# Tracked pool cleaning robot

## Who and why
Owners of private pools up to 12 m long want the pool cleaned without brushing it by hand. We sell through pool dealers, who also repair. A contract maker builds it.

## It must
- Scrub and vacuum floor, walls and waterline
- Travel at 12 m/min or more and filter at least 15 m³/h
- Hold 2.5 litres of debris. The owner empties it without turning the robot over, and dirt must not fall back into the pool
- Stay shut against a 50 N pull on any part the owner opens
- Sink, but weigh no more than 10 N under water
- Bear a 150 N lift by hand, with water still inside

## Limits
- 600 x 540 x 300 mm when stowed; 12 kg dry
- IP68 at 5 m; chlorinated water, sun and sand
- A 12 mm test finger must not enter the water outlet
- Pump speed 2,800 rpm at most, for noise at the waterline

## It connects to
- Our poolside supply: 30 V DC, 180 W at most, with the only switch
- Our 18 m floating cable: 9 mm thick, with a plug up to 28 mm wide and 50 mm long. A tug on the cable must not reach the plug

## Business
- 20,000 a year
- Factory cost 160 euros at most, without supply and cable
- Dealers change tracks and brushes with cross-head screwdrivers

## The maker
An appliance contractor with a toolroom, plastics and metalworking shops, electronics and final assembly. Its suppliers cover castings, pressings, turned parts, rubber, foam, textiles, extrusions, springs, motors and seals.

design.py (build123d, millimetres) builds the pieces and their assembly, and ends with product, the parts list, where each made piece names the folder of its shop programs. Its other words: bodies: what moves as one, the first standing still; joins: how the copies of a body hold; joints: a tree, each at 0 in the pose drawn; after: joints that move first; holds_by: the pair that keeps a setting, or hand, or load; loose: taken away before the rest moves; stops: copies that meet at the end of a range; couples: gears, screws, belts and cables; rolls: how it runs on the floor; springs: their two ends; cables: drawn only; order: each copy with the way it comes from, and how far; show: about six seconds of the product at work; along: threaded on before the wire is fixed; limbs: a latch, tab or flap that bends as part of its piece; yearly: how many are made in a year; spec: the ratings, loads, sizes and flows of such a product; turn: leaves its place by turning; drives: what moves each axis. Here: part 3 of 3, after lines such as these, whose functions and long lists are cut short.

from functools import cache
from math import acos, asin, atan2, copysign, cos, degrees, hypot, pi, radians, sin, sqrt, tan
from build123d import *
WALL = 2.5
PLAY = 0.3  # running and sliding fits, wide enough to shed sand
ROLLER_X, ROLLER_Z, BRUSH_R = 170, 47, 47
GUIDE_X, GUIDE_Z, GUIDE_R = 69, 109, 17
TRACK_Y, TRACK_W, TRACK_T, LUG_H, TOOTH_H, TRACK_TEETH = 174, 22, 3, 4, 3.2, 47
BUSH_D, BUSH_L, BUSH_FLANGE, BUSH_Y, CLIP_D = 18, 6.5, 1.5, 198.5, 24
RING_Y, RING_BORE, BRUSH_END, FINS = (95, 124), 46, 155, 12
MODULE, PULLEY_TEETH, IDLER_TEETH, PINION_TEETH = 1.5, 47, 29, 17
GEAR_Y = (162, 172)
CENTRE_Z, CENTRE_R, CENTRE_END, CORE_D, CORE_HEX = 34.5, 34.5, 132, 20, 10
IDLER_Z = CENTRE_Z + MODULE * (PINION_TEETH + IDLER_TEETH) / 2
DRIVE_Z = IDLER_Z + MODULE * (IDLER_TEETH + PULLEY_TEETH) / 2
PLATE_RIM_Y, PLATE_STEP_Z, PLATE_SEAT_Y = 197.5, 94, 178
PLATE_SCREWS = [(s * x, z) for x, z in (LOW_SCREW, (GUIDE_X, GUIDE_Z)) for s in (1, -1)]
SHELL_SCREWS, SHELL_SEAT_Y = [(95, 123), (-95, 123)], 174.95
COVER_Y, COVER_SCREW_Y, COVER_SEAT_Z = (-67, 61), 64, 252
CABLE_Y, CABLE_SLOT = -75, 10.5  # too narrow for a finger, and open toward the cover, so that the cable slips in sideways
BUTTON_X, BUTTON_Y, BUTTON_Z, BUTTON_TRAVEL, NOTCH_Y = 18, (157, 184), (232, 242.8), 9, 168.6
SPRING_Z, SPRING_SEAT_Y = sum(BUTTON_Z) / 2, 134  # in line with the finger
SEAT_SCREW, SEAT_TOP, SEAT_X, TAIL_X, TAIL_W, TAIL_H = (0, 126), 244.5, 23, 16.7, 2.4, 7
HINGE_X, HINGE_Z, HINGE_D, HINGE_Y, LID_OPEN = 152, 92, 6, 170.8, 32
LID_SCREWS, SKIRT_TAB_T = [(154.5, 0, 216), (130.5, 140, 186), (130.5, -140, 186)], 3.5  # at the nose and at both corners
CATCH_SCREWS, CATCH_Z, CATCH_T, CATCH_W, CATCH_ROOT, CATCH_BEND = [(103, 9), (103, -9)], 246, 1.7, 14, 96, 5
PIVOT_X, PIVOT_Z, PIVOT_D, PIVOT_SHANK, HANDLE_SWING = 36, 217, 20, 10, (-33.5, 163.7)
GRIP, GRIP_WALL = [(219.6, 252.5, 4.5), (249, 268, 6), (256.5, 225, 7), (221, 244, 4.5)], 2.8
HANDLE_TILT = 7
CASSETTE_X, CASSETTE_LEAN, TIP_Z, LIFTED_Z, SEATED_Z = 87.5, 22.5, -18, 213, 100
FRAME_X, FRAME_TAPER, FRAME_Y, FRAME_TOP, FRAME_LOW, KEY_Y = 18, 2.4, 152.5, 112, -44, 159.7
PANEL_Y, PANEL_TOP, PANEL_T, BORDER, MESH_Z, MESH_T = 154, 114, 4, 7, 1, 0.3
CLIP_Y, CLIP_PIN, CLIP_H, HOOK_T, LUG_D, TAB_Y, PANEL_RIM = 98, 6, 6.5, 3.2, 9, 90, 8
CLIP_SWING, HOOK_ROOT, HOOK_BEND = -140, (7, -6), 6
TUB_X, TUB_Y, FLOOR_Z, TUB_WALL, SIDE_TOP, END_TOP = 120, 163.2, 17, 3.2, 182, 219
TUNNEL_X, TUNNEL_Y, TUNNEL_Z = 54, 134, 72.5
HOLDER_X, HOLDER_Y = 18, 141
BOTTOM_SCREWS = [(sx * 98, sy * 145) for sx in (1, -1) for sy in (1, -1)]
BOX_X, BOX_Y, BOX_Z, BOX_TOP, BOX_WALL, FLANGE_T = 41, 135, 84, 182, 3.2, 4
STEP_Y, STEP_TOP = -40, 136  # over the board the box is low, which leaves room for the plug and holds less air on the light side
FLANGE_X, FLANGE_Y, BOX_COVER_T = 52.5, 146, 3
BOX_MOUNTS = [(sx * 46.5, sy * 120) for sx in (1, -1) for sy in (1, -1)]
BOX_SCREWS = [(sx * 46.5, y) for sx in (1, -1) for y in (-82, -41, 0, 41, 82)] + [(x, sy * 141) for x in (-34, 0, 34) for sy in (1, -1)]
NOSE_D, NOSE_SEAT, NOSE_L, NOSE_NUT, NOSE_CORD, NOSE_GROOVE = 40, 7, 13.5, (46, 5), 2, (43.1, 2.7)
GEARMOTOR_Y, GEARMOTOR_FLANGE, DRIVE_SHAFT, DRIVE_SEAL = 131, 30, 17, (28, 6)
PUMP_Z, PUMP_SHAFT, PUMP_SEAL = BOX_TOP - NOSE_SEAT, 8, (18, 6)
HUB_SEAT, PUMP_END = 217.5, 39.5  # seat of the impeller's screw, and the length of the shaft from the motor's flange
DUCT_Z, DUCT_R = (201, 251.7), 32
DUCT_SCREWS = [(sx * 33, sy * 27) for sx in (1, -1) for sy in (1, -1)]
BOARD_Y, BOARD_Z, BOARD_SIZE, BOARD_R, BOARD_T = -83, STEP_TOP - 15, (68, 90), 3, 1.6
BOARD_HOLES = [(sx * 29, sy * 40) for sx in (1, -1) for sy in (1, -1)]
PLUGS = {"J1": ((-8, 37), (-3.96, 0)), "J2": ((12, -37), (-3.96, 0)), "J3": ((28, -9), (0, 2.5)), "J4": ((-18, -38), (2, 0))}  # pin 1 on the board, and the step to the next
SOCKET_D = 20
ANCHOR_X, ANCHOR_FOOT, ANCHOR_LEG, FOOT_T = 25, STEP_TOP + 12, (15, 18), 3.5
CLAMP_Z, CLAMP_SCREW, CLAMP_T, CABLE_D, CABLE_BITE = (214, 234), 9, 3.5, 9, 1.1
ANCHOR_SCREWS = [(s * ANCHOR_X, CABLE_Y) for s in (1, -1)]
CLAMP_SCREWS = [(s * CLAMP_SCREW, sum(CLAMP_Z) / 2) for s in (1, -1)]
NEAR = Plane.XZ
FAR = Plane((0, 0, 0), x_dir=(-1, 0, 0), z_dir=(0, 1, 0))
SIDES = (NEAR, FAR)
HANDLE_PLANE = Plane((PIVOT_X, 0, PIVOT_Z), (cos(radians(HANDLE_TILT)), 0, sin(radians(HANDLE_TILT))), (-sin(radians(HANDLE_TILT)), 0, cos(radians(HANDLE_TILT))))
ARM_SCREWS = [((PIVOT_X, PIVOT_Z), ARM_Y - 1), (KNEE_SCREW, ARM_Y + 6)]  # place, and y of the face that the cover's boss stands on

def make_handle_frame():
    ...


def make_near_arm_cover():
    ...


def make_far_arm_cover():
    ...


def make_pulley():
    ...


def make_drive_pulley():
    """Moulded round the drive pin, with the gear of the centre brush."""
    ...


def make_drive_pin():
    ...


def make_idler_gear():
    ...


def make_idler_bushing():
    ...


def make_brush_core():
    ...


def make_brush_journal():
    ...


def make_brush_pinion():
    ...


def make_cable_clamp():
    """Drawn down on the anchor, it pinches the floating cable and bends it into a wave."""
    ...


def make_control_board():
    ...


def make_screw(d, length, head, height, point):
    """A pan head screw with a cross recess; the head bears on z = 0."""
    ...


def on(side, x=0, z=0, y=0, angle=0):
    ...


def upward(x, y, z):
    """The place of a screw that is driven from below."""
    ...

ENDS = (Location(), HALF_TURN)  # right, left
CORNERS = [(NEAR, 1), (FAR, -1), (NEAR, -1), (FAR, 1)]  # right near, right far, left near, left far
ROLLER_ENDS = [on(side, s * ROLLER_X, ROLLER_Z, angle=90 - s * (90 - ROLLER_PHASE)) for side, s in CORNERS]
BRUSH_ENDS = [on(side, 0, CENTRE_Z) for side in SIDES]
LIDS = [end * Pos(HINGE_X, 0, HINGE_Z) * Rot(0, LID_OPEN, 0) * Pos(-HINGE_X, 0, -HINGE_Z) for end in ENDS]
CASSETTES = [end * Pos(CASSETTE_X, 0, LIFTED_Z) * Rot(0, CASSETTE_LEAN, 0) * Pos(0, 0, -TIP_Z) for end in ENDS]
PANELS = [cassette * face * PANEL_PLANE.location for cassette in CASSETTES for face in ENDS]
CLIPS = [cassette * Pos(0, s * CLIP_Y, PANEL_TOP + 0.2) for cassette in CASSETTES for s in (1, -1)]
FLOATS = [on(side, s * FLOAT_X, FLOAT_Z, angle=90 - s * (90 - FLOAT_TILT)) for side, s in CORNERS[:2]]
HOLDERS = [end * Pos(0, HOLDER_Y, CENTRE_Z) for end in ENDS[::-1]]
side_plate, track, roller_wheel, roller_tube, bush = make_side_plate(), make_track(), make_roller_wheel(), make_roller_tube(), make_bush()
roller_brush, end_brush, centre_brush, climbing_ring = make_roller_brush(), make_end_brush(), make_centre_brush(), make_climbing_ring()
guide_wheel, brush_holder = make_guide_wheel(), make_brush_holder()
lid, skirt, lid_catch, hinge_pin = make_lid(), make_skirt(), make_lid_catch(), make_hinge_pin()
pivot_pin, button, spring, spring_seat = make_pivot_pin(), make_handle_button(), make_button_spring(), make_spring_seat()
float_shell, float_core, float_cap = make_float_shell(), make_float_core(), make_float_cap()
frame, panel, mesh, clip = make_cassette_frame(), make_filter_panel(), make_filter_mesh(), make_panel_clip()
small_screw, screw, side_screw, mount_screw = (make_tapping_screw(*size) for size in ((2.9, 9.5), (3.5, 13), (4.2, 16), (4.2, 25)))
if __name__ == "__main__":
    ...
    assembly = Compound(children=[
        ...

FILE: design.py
        Location() * make_cable_clamp(),  # Cable clamp-1
        upward(0, BOARD_Y, BOARD_Z) * make_control_board(),  # Control board-1
        on(FAR, 0, DRIVE_Z) * make_drive_pin(),  # Drive pin-1
        on(FAR, 0, DRIVE_Z) * make_drive_pulley(),  # Drive pulley-1
        on(NEAR, 0, DRIVE_Z) * make_pulley(),  # Pulley-1
        on(FAR, 0, IDLER_Z) * make_idler_gear(),  # Idler gear-1
        on(FAR, 0, IDLER_Z) * make_idler_bushing(),  # Idler bushing-1
        *[on(side, s * GUIDE_X, GUIDE_Z) * guide_wheel for side, s in CORNERS],  # Guide wheel
        *[on(side) * track for side in SIDES],  # Track
        *[place * roller_tube for place in ROLLER_ENDS[::2]],  # Roller tube
        *[place * roller_wheel for place in ROLLER_ENDS],  # Roller wheel
        *[place * roller_brush for place in ROLLER_ENDS],  # Roller brush
        *[place * climbing_ring for place in ROLLER_ENDS],  # Climbing ring
        *[place * Pos(0, 0, RING_Y[1]) * end_brush for place in ROLLER_ENDS],  # End brush
        *[place * Pos(0, 0, BUSH_Y) * bush for place in ROLLER_ENDS],  # Roller bush
        BRUSH_ENDS[0] * make_brush_core(),  # Brush core-1
        *[place * centre_brush for place in BRUSH_ENDS],  # Centre brush
        BRUSH_ENDS[0] * make_brush_journal(),  # Brush journal-1
        BRUSH_ENDS[1] * make_brush_pinion(),  # Brush pinion-1
        *[place * Pos(0, 0, TUNNEL_Y) * bush for place in BRUSH_ENDS],  # Centre bush
        *[place * brush_holder for place in HOLDERS],  # Brush holder
        *[place * lid for place in LIDS],  # Lid
        *[place * skirt for place in LIDS],  # Skirt
        *[place * lid_catch for place in LIDS],  # Lid catch
        *[on(side, s * HINGE_X, HINGE_Z) * hinge_pin for side, s in CORNERS],  # Hinge pin
        Location() * make_handle_frame(),  # Handle frame-1
        Location() * make_near_arm_cover(),  # Near arm cover-1
        Location() * make_far_arm_cover(),  # Far arm cover-1
        *[place * float_shell for place in FLOATS],  # Float shell
        *[place * float_core for place in FLOATS],  # Float core
        *[place * float_cap for place in FLOATS],  # Float cap
        *[on(side, s * PIVOT_X, PIVOT_Z) * pivot_pin for side, s in CORNERS[:2]],  # Pivot pin
        *[on(side) * button for side in SIDES],  # Handle button
        *[on(side, 0, SPRING_Z, SPRING_SEAT_Y) * spring for side in SIDES],  # Button spring
        *[on(side) * spring_seat for side in SIDES],  # Spring seat
        *[place * frame for place in CASSETTES],  # Cassette frame
        *[place * panel for place in PANELS],  # Filter panel
        *[place * mesh for place in PANELS],  # Filter mesh
        *[place * clip for place in CLIPS],  # Panel clip
        *[on(side, *at, PLATE_SEAT_Y + WALL) * side_screw for side in SIDES for at in PLATE_SCREWS],  # Side plate screw
        *[on(side, *at, SHELL_SEAT_Y) * screw for side in SIDES for at in SHELL_SCREWS],  # Shell screw
        on(FAR, 0, IDLER_Z, GEAR_Y[1] + PLAY + 2.2) * side_screw,  # Idler screw-1
        *[upward(*at, TUNNEL_Z) * mount_screw for at in BOX_MOUNTS],  # Mount screw
        *[upward(*at, BOX_Z - BOX_COVER_T) * screw for at in BOX_SCREWS],  # Box screw
        *[Pos(*at, DUCT_Z[0] + WALL) * screw for at in DUCT_SCREWS],  # Duct screw
        *[Pos(*at, ANCHOR_FOOT + FOOT_T) * screw for at in ANCHOR_SCREWS],  # Anchor screw
        *[on(NEAR, *at, CLAMP_T - CABLE_Y) * screw for at in CLAMP_SCREWS],  # Clamp screw
        *[upward(*at, FLOOR_Z - WALL) * screw for at in BOTTOM_SCREWS],  # Bottom screw
        *[place * upward(s * HOLDER_X, 0, -3) * screw for place in HOLDERS for s in (1, -1)],  # Holder screw
        *[place * upward(x, y, z - SKIRT_TAB_T) * screw for place in LIDS for x, y, z in LID_SCREWS],  # Skirt screw
        *[on(side, s * x, z, y + WALL) * screw for side, s in CORNERS[:2] for (x, z), y in ARM_SCREWS],  # Arm screw
        Pos(0, COVER_SCREW_Y, COVER_SEAT_Z + WALL) * screw,  # Outlet cover screw-1
        *[place * upward(*at, CATCH_Z - CATCH_T) * small_screw for place in LIDS for at in CATCH_SCREWS],  # Catch screw
        *[end * upward(*SEAT_SCREW, SEAT_TOP - 2) * small_screw for end in ENDS[::-1]],  # Seat screw
        *[upward(x, BOARD_Y + y, BOARD_Z - BOARD_T) * small_screw for x, y in BOARD_HOLES],  # Board screw
        Pos(0, 0, HUB_SEAT) * make_screw(3, 10, 5.6, 2.4, 0.36),  # Impeller screw, thread lock-1
    ])

def copies(name, *numbers):
    """The names of a piece's copies: the first so many, or from one number to another."""
    return [f"{name}-{k}" for k in range(numbers[0] if len(numbers) > 1 else 1, numbers[-1] + 1)]


def made(name, material, finish, folder=None, **more):
    return {name: {"folder": folder or name.lower().replace(" ", "_"), "material": material, "finish": finish, **more}}


def bought(what, *names, **more):
    return {name: {"bought": what, **more} for name in names}


def put(what, way, travel, **more):
    return {"put": [what] if isinstance(what, str) else what, "from": list(way), "travel": travel, **more}


def hinge(name, at, axis=(0, 1, 0), **more):
    return {"name": name, "type": "hinge", "on": "frame", "moves": name, "at": list(at), "axis": list(axis), **more}


def lead(d, colour, plug, pin, *points):
    """A wire from a pin of a plug on the board, through points with their headings."""
    (x, y), (dx, dy) = PLUGS[plug]
    x, y = x + (pin - 1) * dx, BOARD_Y - y - (pin - 1) * dy
    return {"d": d, "finish": f"{colour} plastic", "through": [["frame", list(at), list(way)] for at, way in (((x, y, BOARD_Z - 5), DOWN), ((x, y, BOARD_Z - 19), DOWN), *points)]}


BLUE, BLACK, CREAM, WHITE, GREY = "#1799d6 plastic", "#1b1b1d plastic", "#ece9dc plastic", "#f4f3ee plastic", "#a9aaac rubber"
POM, EPDM = "acetal (POM)", "rubber EPDM"

UP, DOWN, TO_NEAR, TO_FAR = (0, 0, 1), (0, 0, -1), (0, -1, 0), (0, 1, 0)
OUTWARD, HANDS = (TO_NEAR, TO_FAR), [(1, "right", 1), (2, "left", -1)]
GEARMOTOR = "geared DC motor 24 V 40 W, 55:1, 55 rpm, 4 N m, with brass nose, Hall encoder, thermal cut-out and suppression capacitors"
PUMP_MOTOR = "motor 24 V DC 90 W, 2800 rpm, ball bearings, with brass end bell and nose, thermal cut-out and suppression capacitors"
SOCKET = "sealed panel socket IP68, 2 poles 10 A, M20, with gasket"
NOSE_THREAD = {"male": True, "d": NOSE_D, "pitch": 1.5, "from": [0, 0, NOSE_SEAT - 0.2], "to": [0, 0, NOSE_L]}
GUIDES = ["right near guide", "right far guide", "left near guide", "left far guide"]
DROP, UPRIGHT = SEATED_Z + TIP_Z - LIFTED_Z, 90 - HANDLE_TILT


def roller(k):
    ends = [copies(name, 2 * k - 1, 2 * k) for name in ("Roller brush", "Climbing ring", "End brush", "Roller wheel")]
    return [f"Roller tube-{k}", *[copy for pair in ends for copy in pair]]


def seated(hand):
    return {f"{hand} cassette.turn": -CASSETTE_LEAN, f"{hand} cassette.slide": DROP}


def closed(hand):
    return {**seated(hand), f"{hand} lid": -LID_OPEN}


def hooked(name, place):
    """A panel is set into the ears of its frame by its tabs, and swung shut."""
    plane = Plane(place)
    foot, up = plane.from_local_coords((0, FRAME_LOW, PANEL_T)), plane.y_dir.rotate(Axis((0, 0, 0), plane.x_dir), 5)
    return {"put": [name], "turn": {"at": list(foot), "axis": list(plane.x_dir), "angle": 5}, "path": [list(up * 6.5), list(plane.z_dir * 30)]}


product = {
    "name": "Tracked pool cleaning robot",
    "yearly": 20000,
    "pieces": {
        **made("Chassis", "ABS", BLACK), **made("Bottom plate", "ABS", CREAM),
        **made("Upper shell", "ASA", BLUE), **made("Outlet cover", "ASA", BLUE), **made("Side plate", "ASA", BLUE),
        **made("Inlet flap", EPDM, "black rubber"), **made("Drain flap", EPDM, "black rubber"), **made("Side float", "foam", "white foam"), **made("Drive side float", "foam", "white foam"),
        **made("Motor box", "PP-GF30", BLACK), **made("Box cover", "PP-GF30", BLACK), **made("Box gasket", EPDM, "black rubber"),
        **made("Cable anchor", "PP-GF30", BLACK), **made("Cable clamp", "PP-GF30", BLACK), **made("Impeller", "PP-GF30", BLACK), **made("Duct", "ABS", BLACK), **made("Control board", "FR4", "green"),
        **made("Drive pin", "stainless steel 316", "stainless steel"), **made("Drive pulley", POM, WHITE), **made("Pulley", POM, WHITE),
        **made("Idler gear", POM, WHITE), **made("Idler bushing", POM, WHITE), **made("Guide wheel", POM, WHITE), **made("Track", "TPU", "#b9b7b6 rubber"),
        **made("Roller tube", "PVC", "grey plastic"), **made("Roller wheel", POM, "#d6d5d2 plastic"), **made("Roller bush", "HDPE", WHITE, "bush"),
        **made("Roller brush", "TPE", GREY), **made("End brush", "TPE", GREY), **made("Climbing ring", "foam", "white foam"),
        **made("Brush core", "PVC", "grey plastic"), **made("Centre brush", "TPE", GREY), **made("Brush journal", POM, WHITE), **made("Brush pinion", POM, WHITE),
        **made("Centre bush", "HDPE", WHITE, "bush"), **made("Brush holder", "ABS", BLACK),
        **made("Lid", "ASA", BLACK), **made("Skirt", "ASA", BLACK), **made("Lid catch", POM, BLACK), **made("Hinge pin", POM, BLACK),
        **made("Handle frame", "ASA", BLUE), **made("Near arm cover", "ASA", BLUE), **made("Far arm cover", "ASA", BLUE),
        **made("Float shell", "ASA", BLUE), **made("Float core", "foam", "white foam"), **made("Float cap", "ASA", BLUE),
        **made("Pivot pin", POM, BLUE), **made("Handle button", POM, BLACK), **made("Spring seat", "ABS", BLACK), **made("Button spring", "stainless steel 304", "stainless steel"),
        **made("Cassette frame", "PP", CREAM), **made("Filter panel", "PP", BLACK), **made("Filter mesh", "fabric", "#9d9da1 fabric"), **made("Panel clip", POM, WHITE),
        **bought(GEARMOTOR, "Gearmotor", finish="zinc steel", grams=1090, threads=[NOSE_THREAD]),
        **bought(GEARMOTOR, "Gearmotor shaft", finish="stainless steel", material="stainless steel 316", grams=55),
        **bought(PUMP_MOTOR, "Pump motor", finish="zinc steel", grams=820, threads=[NOSE_THREAD]),
        **bought(PUMP_MOTOR, "Pump rotor", finish="stainless steel", grams=430,
                 threads=[{"male": False, "d": 3, "pitch": 0.5, "from": [0, 0, PUMP_END], "to": [0, 0, PUMP_END - 10]}]),
        **bought("twin-lip shaft seal 17 x 28 x 6, FKM", "Drive seal", finish="black rubber", material="rubber FKM", grams=3),
        **bought("twin-lip shaft seal 8 x 18 x 6, FKM", "Pump seal", finish="black rubber", material="rubber FKM", grams=2),
        **bought(SOCKET, "Cable socket", finish="black plastic", material="PA6-GF30", grams=18, threads=[{"male": True, "d": SOCKET_D, "pitch": 1.5, "from": [0, 0, 0], "to": [0, 0, -11]}]),
        **bought("lock nut M20 x 1.5, polyamide", "Socket nut", finish="black plastic", material="PA6-GF30", grams=2, threads=[{"male": False, "d": SOCKET_D, "pitch": 1.5, "from": [0, 0, 0], "to": [0, 0, 5]}]),
        **bought("lock nut M40 x 1.5, brass", "Nose nut", finish="brass", material="brass", grams=24, threads=[{"male": False, "d": NOSE_D, "pitch": 1.5, "from": [0, 0, 0], "to": [0, 0, NOSE_NUT[1]]}]),
        **bought("silica gel sachet 15 g", "Desiccant", finish="white fabric", material="fabric", grams=15),
        **bought("TAPPING 4.2x16", "Side plate screw", "Idler screw", material="stainless steel 316", finish="stainless steel"),
        **bought("TAPPING 4.2x25", "Mount screw", material="stainless steel 316", finish="stainless steel"),
        **bought("TAPPING 3.5x13", "Shell screw", "Box screw", "Duct screw", "Anchor screw", "Clamp screw", "Bottom screw", "Holder screw", "Skirt screw", "Arm screw", "Outlet cover screw", material="stainless steel 316", finish="stainless steel"),
        **bought("TAPPING 2.9x9.5", "Catch screw", "Seat screw", "Board screw", material="stainless steel 316", finish="stainless steel"),
        **bought("ISO7045 M3x10", "Impeller screw, thread lock", material="stainless steel 316", finish="stainless steel"),
        **bought("ORING 40x2", "Nose O-ring", material=EPDM),
    },
    "bodies": {
        "frame": ["Chassis-1"],
        "drive": ["Gearmotor shaft-1", "Drive pin-1", "Drive pulley-1"],
        "idle pulley": ["Pulley-1"],
        **{name: [f"Guide wheel-{k}"] for k, name in enumerate(GUIDES, 1)},
        **{f"{hand} roller": roller(k) for k, hand, _ in HANDS},
        "idler": ["Idler gear-1"],
        "centre brush": ["Brush core-1", *copies("Centre brush", 2), "Brush journal-1", "Brush pinion-1"],
        "impeller": ["Pump rotor-1", "Impeller-1", "Impeller screw, thread lock-1"],
        "handle": ["Handle frame-1", "Near arm cover-1", "Far arm cover-1", *copies("Float shell", 2), *copies("Float core", 2), *copies("Float cap", 2), *copies("Pivot pin", 2), *copies("Arm screw", 4)],
        "near button": ["Handle button-1"], "far button": ["Handle button-2"],
        **{f"{hand} lid": [f"Lid-{k}", f"Skirt-{k}", f"Lid catch-{k}", *copies("Skirt screw", 3 * k - 2, 3 * k), *copies("Catch screw", 2 * k - 1, 2 * k)] for k, hand, _ in HANDS},
        **{f"{hand} cassette": [f"Cassette frame-{k}", f"Inlet flap-{k}", *[copy for name in ("Filter panel", "Filter mesh") for copy in copies(name, 2 * k - 1, 2 * k)]] for k, hand, _ in HANDS},
        **{f"clip {k}": [f"Panel clip-{k}"] for k in range(1, 5)},
    },
    "joins": [
        ["Drive seal-1", "Gearmotor-1", "press"], ["Pump seal-1", "Pump motor-1", "press"], ["Desiccant-1", "Box cover-1", "rests"], ["Drive pulley-1", "Drive pin-1", "overmould"],
        *[[f"Drain flap-{k}", "Bottom plate-1", "snap"] for k in (1, 2)],
        *[[f"Inlet flap-{k}", f"Cassette frame-{k}", "snap"] for k in (1, 2)],
        *[[f"Hinge pin-{k}", "Chassis-1", "snap"] for k in range(1, 5)],
        *[[copy, "Chassis-1", "press"] for name in ("Side float", "Drive side float") for copy in copies(name, 2)],
        *[[f"Float core-{k}", f"Float shell-{k}", "press"] for k in (1, 2)],
        *[[f"Climbing ring-{k}", f"Roller tube-{(k + 1) // 2}", "press"] for k in range(1, 5)],
        *[[f"Filter panel-{k}", f"Filter mesh-{k}", "overmould"] for k in range(1, 5)],
        *[[f"Panel clip-{k}", f"Cassette frame-{(k + 1) // 2}", "snap"] for k in range(1, 5)],
    ],
    "joints": [
        hinge("drive", (0, GEAR_Y[0], DRIVE_Z)), hinge("idle pulley", (0, -GEAR_Y[0], DRIVE_Z)),
        *[hinge(name, (sx * GUIDE_X, sy * (TRACK_Y + TRACK_W / 2), GUIDE_Z)) for name, (sx, sy) in zip(GUIDES, ((1, -1), (1, 1), (-1, -1), (-1, 1)))],
        *[hinge(f"{hand} roller", (s * ROLLER_X, 0, ROLLER_Z)) for _, hand, s in HANDS],
        hinge("idler", (0, GEAR_Y[0], IDLER_Z)), hinge("centre brush", (0, 0, CENTRE_Z)), hinge("impeller", (0, 0, PUMP_Z), UP),
        # The handle swings from lid to lid, and its floats raise it under water. Each button frees one pivot to change ends in its slot.
        {"name": "handle", "type": "turn-slide", "on": "frame", "moves": "handle", "at": [PIVOT_X, 0, PIVOT_Z], "axis": [-1, 0, 0], "about": list(TO_NEAR),
         "range": {"slide": [0, 2 * PIVOT_X], "turn": list(HANDLE_SWING)}, "holds_by": "hand",
         "after": {**closed("right"), **closed("left"), "handle.turn": UPRIGHT, "near button": BUTTON_TRAVEL, "far button": BUTTON_TRAVEL}},
        *[{"name": f"{side} button", "type": "slide", "on": "frame", "moves": f"{side} button", "at": [0, s * BUTTON_Y[0], SPRING_Z], "axis": [0, -s, 0], "range": [0, BUTTON_TRAVEL]} for side, s in (("near", -1), ("far", 1))],
        *[{"name": f"{hand} cassette", "type": "turn-slide", "on": "frame", "moves": f"{hand} cassette", "at": [s * CASSETTE_X, 0, LIFTED_Z], "axis": list(UP), "about": [0, s, 0],
           "range": {"slide": [DROP, 0], "turn": [-CASSETTE_LEAN, 0]}, "loose": True, "after": {f"{hand} cassette.turn": -CASSETTE_LEAN}} for _, hand, s in HANDS],
        *[hinge(f"clip {k}", place.position, Plane(place).z_dir, on=f"{HANDS[k // 3][1]} cassette", range=[CLIP_SWING, 0], holds_by=[f"Panel clip-{k}", f"Filter panel-{k - 1 + k % 2}"],
                after={f"clip {k} hook {n}": HOOK_BEND for n in (1, 2)}) for k, place in enumerate(CLIPS, 1)],
        *[hinge(f"{hand} lid", (s * HINGE_X, 0, HINGE_Z), (0, s, 0), range=[-LID_OPEN, 0], after={**seated(hand), f"{hand} catch": CATCH_BEND}) for _, hand, s in HANDS],
    ],
    "limbs": [
        *[{"name": f"{hand} catch", "of": f"Lid catch-{k}", "box": [[40, -30, 230], [CATCH_ROOT, 30, 260]],
           "at": list((LIDS[k - 1] * Pos(CATCH_ROOT, 0, CATCH_Z - CATCH_T / 2)).position), "axis": [0, -s, 0], "range": [0, CATCH_BEND]} for k, hand, s in HANDS],
        *[{"name": f"clip {k} hook {n}", "of": f"Panel clip-{k}", "box": [[low, -10, -1], [high, 10, CLIP_H + 1]],
           "at": list((place * end * Pos(*HOOK_ROOT, CLIP_H / 2)).position), "axis": list(-Plane(place).z_dir), "range": [0, HOOK_BEND]}
          for k, place in enumerate(CLIPS, 1) for n, end, low, high in ((1, ENDS[0], HOOK_ROOT[0], 31), (2, ENDS[1], -31, -HOOK_ROOT[0]))],
    ],
    "stops": [
        *[{"joint": f"{side} button", "at": BUTTON_TRAVEL, "between": [f"Handle button-{k}", f"Spring seat-{k}"]} for k, side in ((1, "near"), (2, "far"))],
        *[{"joint": "handle.turn", "at": at, "between": ["Handle frame-1", rest]} for at, rest in zip(HANDLE_SWING, ("Skirt-1", "Lid-2"))],
        *[{"joint": "handle.slide", "at": at, "between": ["Pivot pin-1", "Upper shell-1"]} for at in (0, 2 * PIVOT_X)],
        *[{"joint": f"{side} button", "at": 0, "between": [f"Handle button-{k}", "Upper shell-1"]} for k, side in ((1, "near"), (2, "far"))],
        *[{"joint": f"{hand} lid", "at": 0, "between": [f"Skirt-{k}", "Chassis-1"]} for k, hand, _ in HANDS],
        *[{"joint": f"{hand} lid", "at": -LID_OPEN, "between": [f"Lid-{k}", "Upper shell-1"]} for k, hand, _ in HANDS],
        *[{"joint": f"{hand} cassette.slide", "at": DROP, "between": [f"Cassette frame-{k}", "Bottom plate-1"]} for k, hand, _ in HANDS],
    ],
    "couples": [
        {"follows": "right roller", "drive": "drive", "between": ["Roller wheel-2", "Drive pulley-1"], "belt": "Track-2"},
        {"follows": "left roller", "drive": "drive", "between": ["Roller wheel-4", "Drive pulley-1"], "belt": "Track-2"},
        {"follows": "idle pulley", "drive": "right roller", "between": ["Pulley-1", "Roller wheel-1"], "belt": "Track-1"},
        *[{"follows": name, "drive": f"{name.split()[0]} roller", "between": [f"Guide wheel-{k}", f"Roller wheel-{k}"], "belt": f"Track-{2 - k % 2}", "crossed": True} for k, name in enumerate(GUIDES, 1)],
        {"follows": "idler", "drive": "drive", "ratio": -PULLEY_TEETH / IDLER_TEETH, "between": ["Idler gear-1", "Drive pulley-1"]},
        {"follows": "centre brush", "drive": "idler", "ratio": -IDLER_TEETH / PINION_TEETH, "between": ["Brush pinion-1", "Idler gear-1"]},
    ],
    "rolls": {"along": [1, 0, 0], "wheels": [["right roller", *copies("Climbing ring", 2)], ["left roller", *copies("Climbing ring", 3, 4)]], "driven_by": "right roller"},
    "drives": [
        {"joint": "drive", "by": ["Gearmotor-1", "Gearmotor shaft-1"], "rated": 4, "peak": 7.5, "speed": 330},
        {"joint": "impeller", "by": ["Pump motor-1", "Pump rotor-1"], "rated": 0.25, "peak": 0.6, "speed": 16800},
    ],
    "springs": [{"copy": f"Button spring-{k}", "from": ["frame", [0, s * SPRING_SEAT_Y, SPRING_Z]], "to": [f"{side} button", [0, s * BUTTON_Y[0], SPRING_Z]]} for k, side, s in ((1, "near", -1), (2, "far", 1))],
    # Supply: 30 V DC, 6 A at most, from the poolside unit, which carries the only switch, through the floating cable to the socket.
    # +30 V rail: socket, two leads of 1 mm2, J1, fuse 7 A; the robot draws 4.4 A. +3.3 V rail: regulator U1, 30 mA, for controller, tilt sensor, current amplifier and Hall sensor.
    # Pump motor, 3.8 A: MOSFET Q1, pulsed to 24 V, with flyback diode and shunt; J2, two leads of 1 mm2.
    # Drive motor, 1.7 A and 3 A at peak: H-bridge U3, pulsed to 24 V; J3, two leads of 0.33 mm2. Its Hall sensor: J4, three leads of 0.14 mm2.
    "cables": [
        *[lead(2, colour, "J1", pin, ((x, BOARD_Y - 24, 92), TO_FAR), ((x / 2, CABLE_Y - 12, 92), TO_FAR), ((x / 2, CABLE_Y, 104), UP), ((x / 2, CABLE_Y, STEP_TOP - 24), UP)) for pin, colour, x in ((1, "red", 6), (2, "black", -6))],
        *[lead(2, colour, "J2", pin, ((x, -42, 93), (s, 0.3, 0)), ((s * 32, -21, PUMP_Z - 75), TO_FAR), ((s * 32, -5.5, PUMP_Z - 73.5), TO_FAR)) for pin, colour, s, x in ((1, "red", 1, 22), (2, "black", -1, -6))],
        *[lead(1.6, colour, "J3", pin, ((x, -60, 91), TO_FAR), ((x, 10, 91), TO_FAR), ((x - 3, 27, 106), (0, 0.3, 1)), ((19, 37, z), TO_FAR), ((19, GEARMOTOR_Y - 90, z), TO_FAR)) for pin, colour, x, z in ((1, "blue", 27, 121), (2, "brown", 30, 117))],
        *[lead(1.1, colour, "J4", pin, ((x, -33, 90), TO_FAR), ((x, 16, 90), TO_FAR), ((x, 30, 106), (0, 0.2, 1)), ((x, 37, 118), TO_FAR), ((x, GEARMOTOR_Y - 90, 118), TO_FAR))
          for pin, colour, x in ((1, "red", -20), (2, "yellow", -18), (3, "black", -16))],
    ],
    "order": [
        {"group": "box cover", "steps": [{"put": ["Box cover-1"]}, put("Desiccant-1", UP, 20)]},
        {"group": "motor unit", "steps": [
            {"put": ["Motor box-1"]}, {"put": ["Gearmotor-1", "Gearmotor shaft-1"], "path": [[0, -21, 0], [0, 0, -90]]},
            put("Nose O-ring-1", TO_FAR, 20), put("Nose nut-1", TO_FAR, 20), put("Drive seal-1", TO_FAR, 15),
            put(["Pump motor-1", "Pump rotor-1"], DOWN, 150), put("Nose O-ring-2", UP, 45), put("Nose nut-2", UP, 45), put("Pump seal-1", UP, 40),
            put("Cable socket-1", UP, 100), put("Socket nut-1", DOWN, 110), put("Control board-1", DOWN, 100), put(copies("Board screw", 4), DOWN, 110),
            put("Box gasket-1", DOWN, 10), put("@box cover", DOWN, 20), put(copies("Box screw", len(BOX_SCREWS)), DOWN, 20),
            put("Impeller-1", UP, 30), put("Impeller screw, thread lock-1", UP, 20), put("Duct-1", UP, 40), put(copies("Duct screw", 4), UP, 70),
            put("Cable anchor-1", UP, 120), put(copies("Anchor screw", 2), UP, 120),
            put("Cable clamp-1", TO_NEAR, 80), put(copies("Clamp screw", 2), TO_NEAR, 80)]},
        {"group": "centre brush", "steps": [
            {"put": ["Brush core-1"]}, put("Centre brush-1", TO_NEAR, 140), put("Centre brush-2", TO_FAR, 140),
            {"group": "journal", "steps": [{"put": ["Brush journal-1"]}, put("Centre bush-1", TO_NEAR, 15)]}, put("@journal", TO_NEAR, 25)]},
        {"group": "bottom", "steps": [{"put": ["Bottom plate-1"]}, put(copies("Drain flap", 2), DOWN, 15)]},
        *[{"group": f"{hand} lid", "steps": [
            {"put": [f"Lid-{k}"]}, put(f"Lid catch-{k}", way, 120), put(copies("Catch screw", 2 * k - 1, 2 * k), way, 120),
            put(f"Skirt-{k}", way, 150), put(copies("Skirt screw", 3 * k - 2, 3 * k), way, 160)]}
          for k, hand, s in HANDS for way in [(-s * sin(radians(LID_OPEN)), 0, -cos(radians(LID_OPEN)))]],
        *[{"group": f"float {k}", "steps": [{"put": [f"Float shell-{k}"]}, put(f"Float core-{k}", way, 145)]} for k, way in enumerate(OUTWARD, 1)],
        {"group": "shell", "steps": [
            {"put": ["Upper shell-1"]}, put("Handle frame-1", UP, 100), put("Pivot pin-1", TO_FAR, 60), put("Pivot pin-2", TO_NEAR, 60),
            *[step for k, (_, y, _) in enumerate(OUTWARD, 1) for step in (
                {"put": [f"Handle button-{k}"], "path": [[0, -y * 13, 0], [0, 0, -60]]}, put(f"Spring seat-{k}", DOWN, 50), put(f"Seat screw-{k}", DOWN, 60), put(f"Button spring-{k}", DOWN, 50))],
            *[step for k, way in enumerate(OUTWARD, 1) for step in (
                put(f"@float {k}", way, 160), put(f"Float cap-{k}", way, 20),
                put(("Near arm cover-1", "Far arm cover-1")[k - 1], way, 30), put(copies("Arm screw", 2 * k - 1, 2 * k), way, 30))]]},
        *[{"group": f"{hand} roller", "steps": [{"put": [f"Roller tube-{k}"]}, *[put(copy, OUTWARD[n % 2], 180) for n, copy in enumerate(roller(k)[1:])]]} for k, hand, _ in HANDS],
        # Pin and pulley, and mesh and panel, meet in the mould, not on the bench
        {"group": "drive pulley", "steps": [{"put": ["Drive pin-1"]}, put("Drive pulley-1", TO_FAR, 50)]},
        *[{"group": f"panel {k}", "steps": [{"put": [f"Filter mesh-{k}"]}, put(f"Filter panel-{k}", Plane(place).z_dir, 20)]} for k, place in enumerate(PANELS, 1)],
        *[{"group": f"{hand} cassette", "steps": [
            {"put": [f"Cassette frame-{k}"]}, {"put": [f"Inlet flap-{k}"], "path": [list(Vector(along) * 10), list(Plane(CASSETTES[k - 1]).x_dir * 50)]},
            *[hooked(f"@panel {n}", PANELS[n - 1]) for n in (2 * k - 1, 2 * k)], put(copies("Panel clip", 2 * k - 1, 2 * k), along, 30)]}
          for k, hand, s in HANDS for along in [(s * sin(radians(CASSETTE_LEAN)), 0, cos(radians(CASSETTE_LEAN)))]],
        {"put": ["Chassis-1"]}, put("@motor unit", UP, 160), put(copies("Mount screw", 4), DOWN, 90),
        put("@centre brush", DOWN, 60), put("Centre bush-2", DOWN, 40), put(copies("Brush holder", 2), DOWN, 30), put(copies("Holder screw", 4), DOWN, 40),
        put("Brush pinion-1", TO_FAR, 90), put("Idler gear-1", TO_FAR, 45), put("Idler bushing-1", TO_FAR, 45), put("Idler screw-1", TO_FAR, 45),
        put("@bottom", DOWN, 45), put(copies("Bottom screw", 4), DOWN, 20),
        *[step for k, hand, s in HANDS for step in (put(f"@{hand} lid", (s * 0.8, 0, 0.6), 150), put(f"Hinge pin-{2 * k - 1}", TO_NEAR, 45), put(f"Hinge pin-{2 * k}", TO_FAR, 45))],
        put("@shell", UP, 200), put(copies("Shell screw", 2), TO_NEAR, 80), put(copies("Shell screw", 3, 4), TO_FAR, 80),
        put("Pulley-1", TO_NEAR, 100), put("@drive pulley", TO_FAR, 100),
        *[put([f"{name}-{n}" for n in numbers], way, 100) for k, way in enumerate(OUTWARD, 1) for name, numbers in (("Guide wheel", [k, k + 2]), (("Side float", "Drive side float")[k - 1], [1, 2]))],
        *[put(f"@{hand} roller", (s * 0.85, 0, -0.53), 150) for _, hand, s in HANDS],
        *[step for k, way in enumerate(OUTWARD, 1) for step in (
            put(f"Track-{k}", way, 70), put([f"Roller bush-{k}", f"Roller bush-{k + 2}"], way, 70), put(f"Side plate-{k}", way, 70), put(copies("Side plate screw", 4 * k - 3, 4 * k), way, 80))],
        {"put": ["Outlet cover-1"], "turn": {"at": [0, COVER_Y[0], 260], "axis": [1, 0, 0], "angle": 8}, "path": [[0, 6, 1], [0, 0, 130]]}, put("Outlet cover screw-1", UP, 130),
        *[put(f"@{hand} cassette", (s * sin(radians(CASSETTE_LEAN - 4)), 0, cos(radians(CASSETTE_LEAN - 4))), 180) for _, hand, s in HANDS],
    ],
    "show": [
        {"move": {f"{hand} cassette.turn": -CASSETTE_LEAN for _, hand, _ in HANDS}, "seconds": 0.5},
        {"move": {f"{hand} cassette.slide": DROP for _, hand, _ in HANDS}, "seconds": 0.7},
        {"move": {"handle.turn": UPRIGHT}, "seconds": 0.7},
        {"move": {name: to for _, hand, _ in HANDS for name, to in ((f"{hand} lid", -LID_OPEN), (f"{hand} catch", CATCH_BEND))}, "seconds": 0.7},
        {"move": {"right catch": 0, "left catch": 0}, "seconds": 0.2},
        {"move": {"drive": 600, "impeller": 2880}, "seconds": 2, "steady": True},
        {"move": {"drive": 120, "impeller": 5040}, "seconds": 1.5, "steady": True},
    ],
    "spec": {"grams": 10000, "volts": 30, "watts": 180, "ip": 68, "depth_m": 5, "rpm": 2800,
             "loads": [{"on": "Handle frame-1", "newtons": 150, "way": list(HANDLE_PLANE.x_dir), "at": [GRIP[0][0] + 3, 0, GRIP[0][1]]}]},  # lifted out by its grip, with water still in it
}
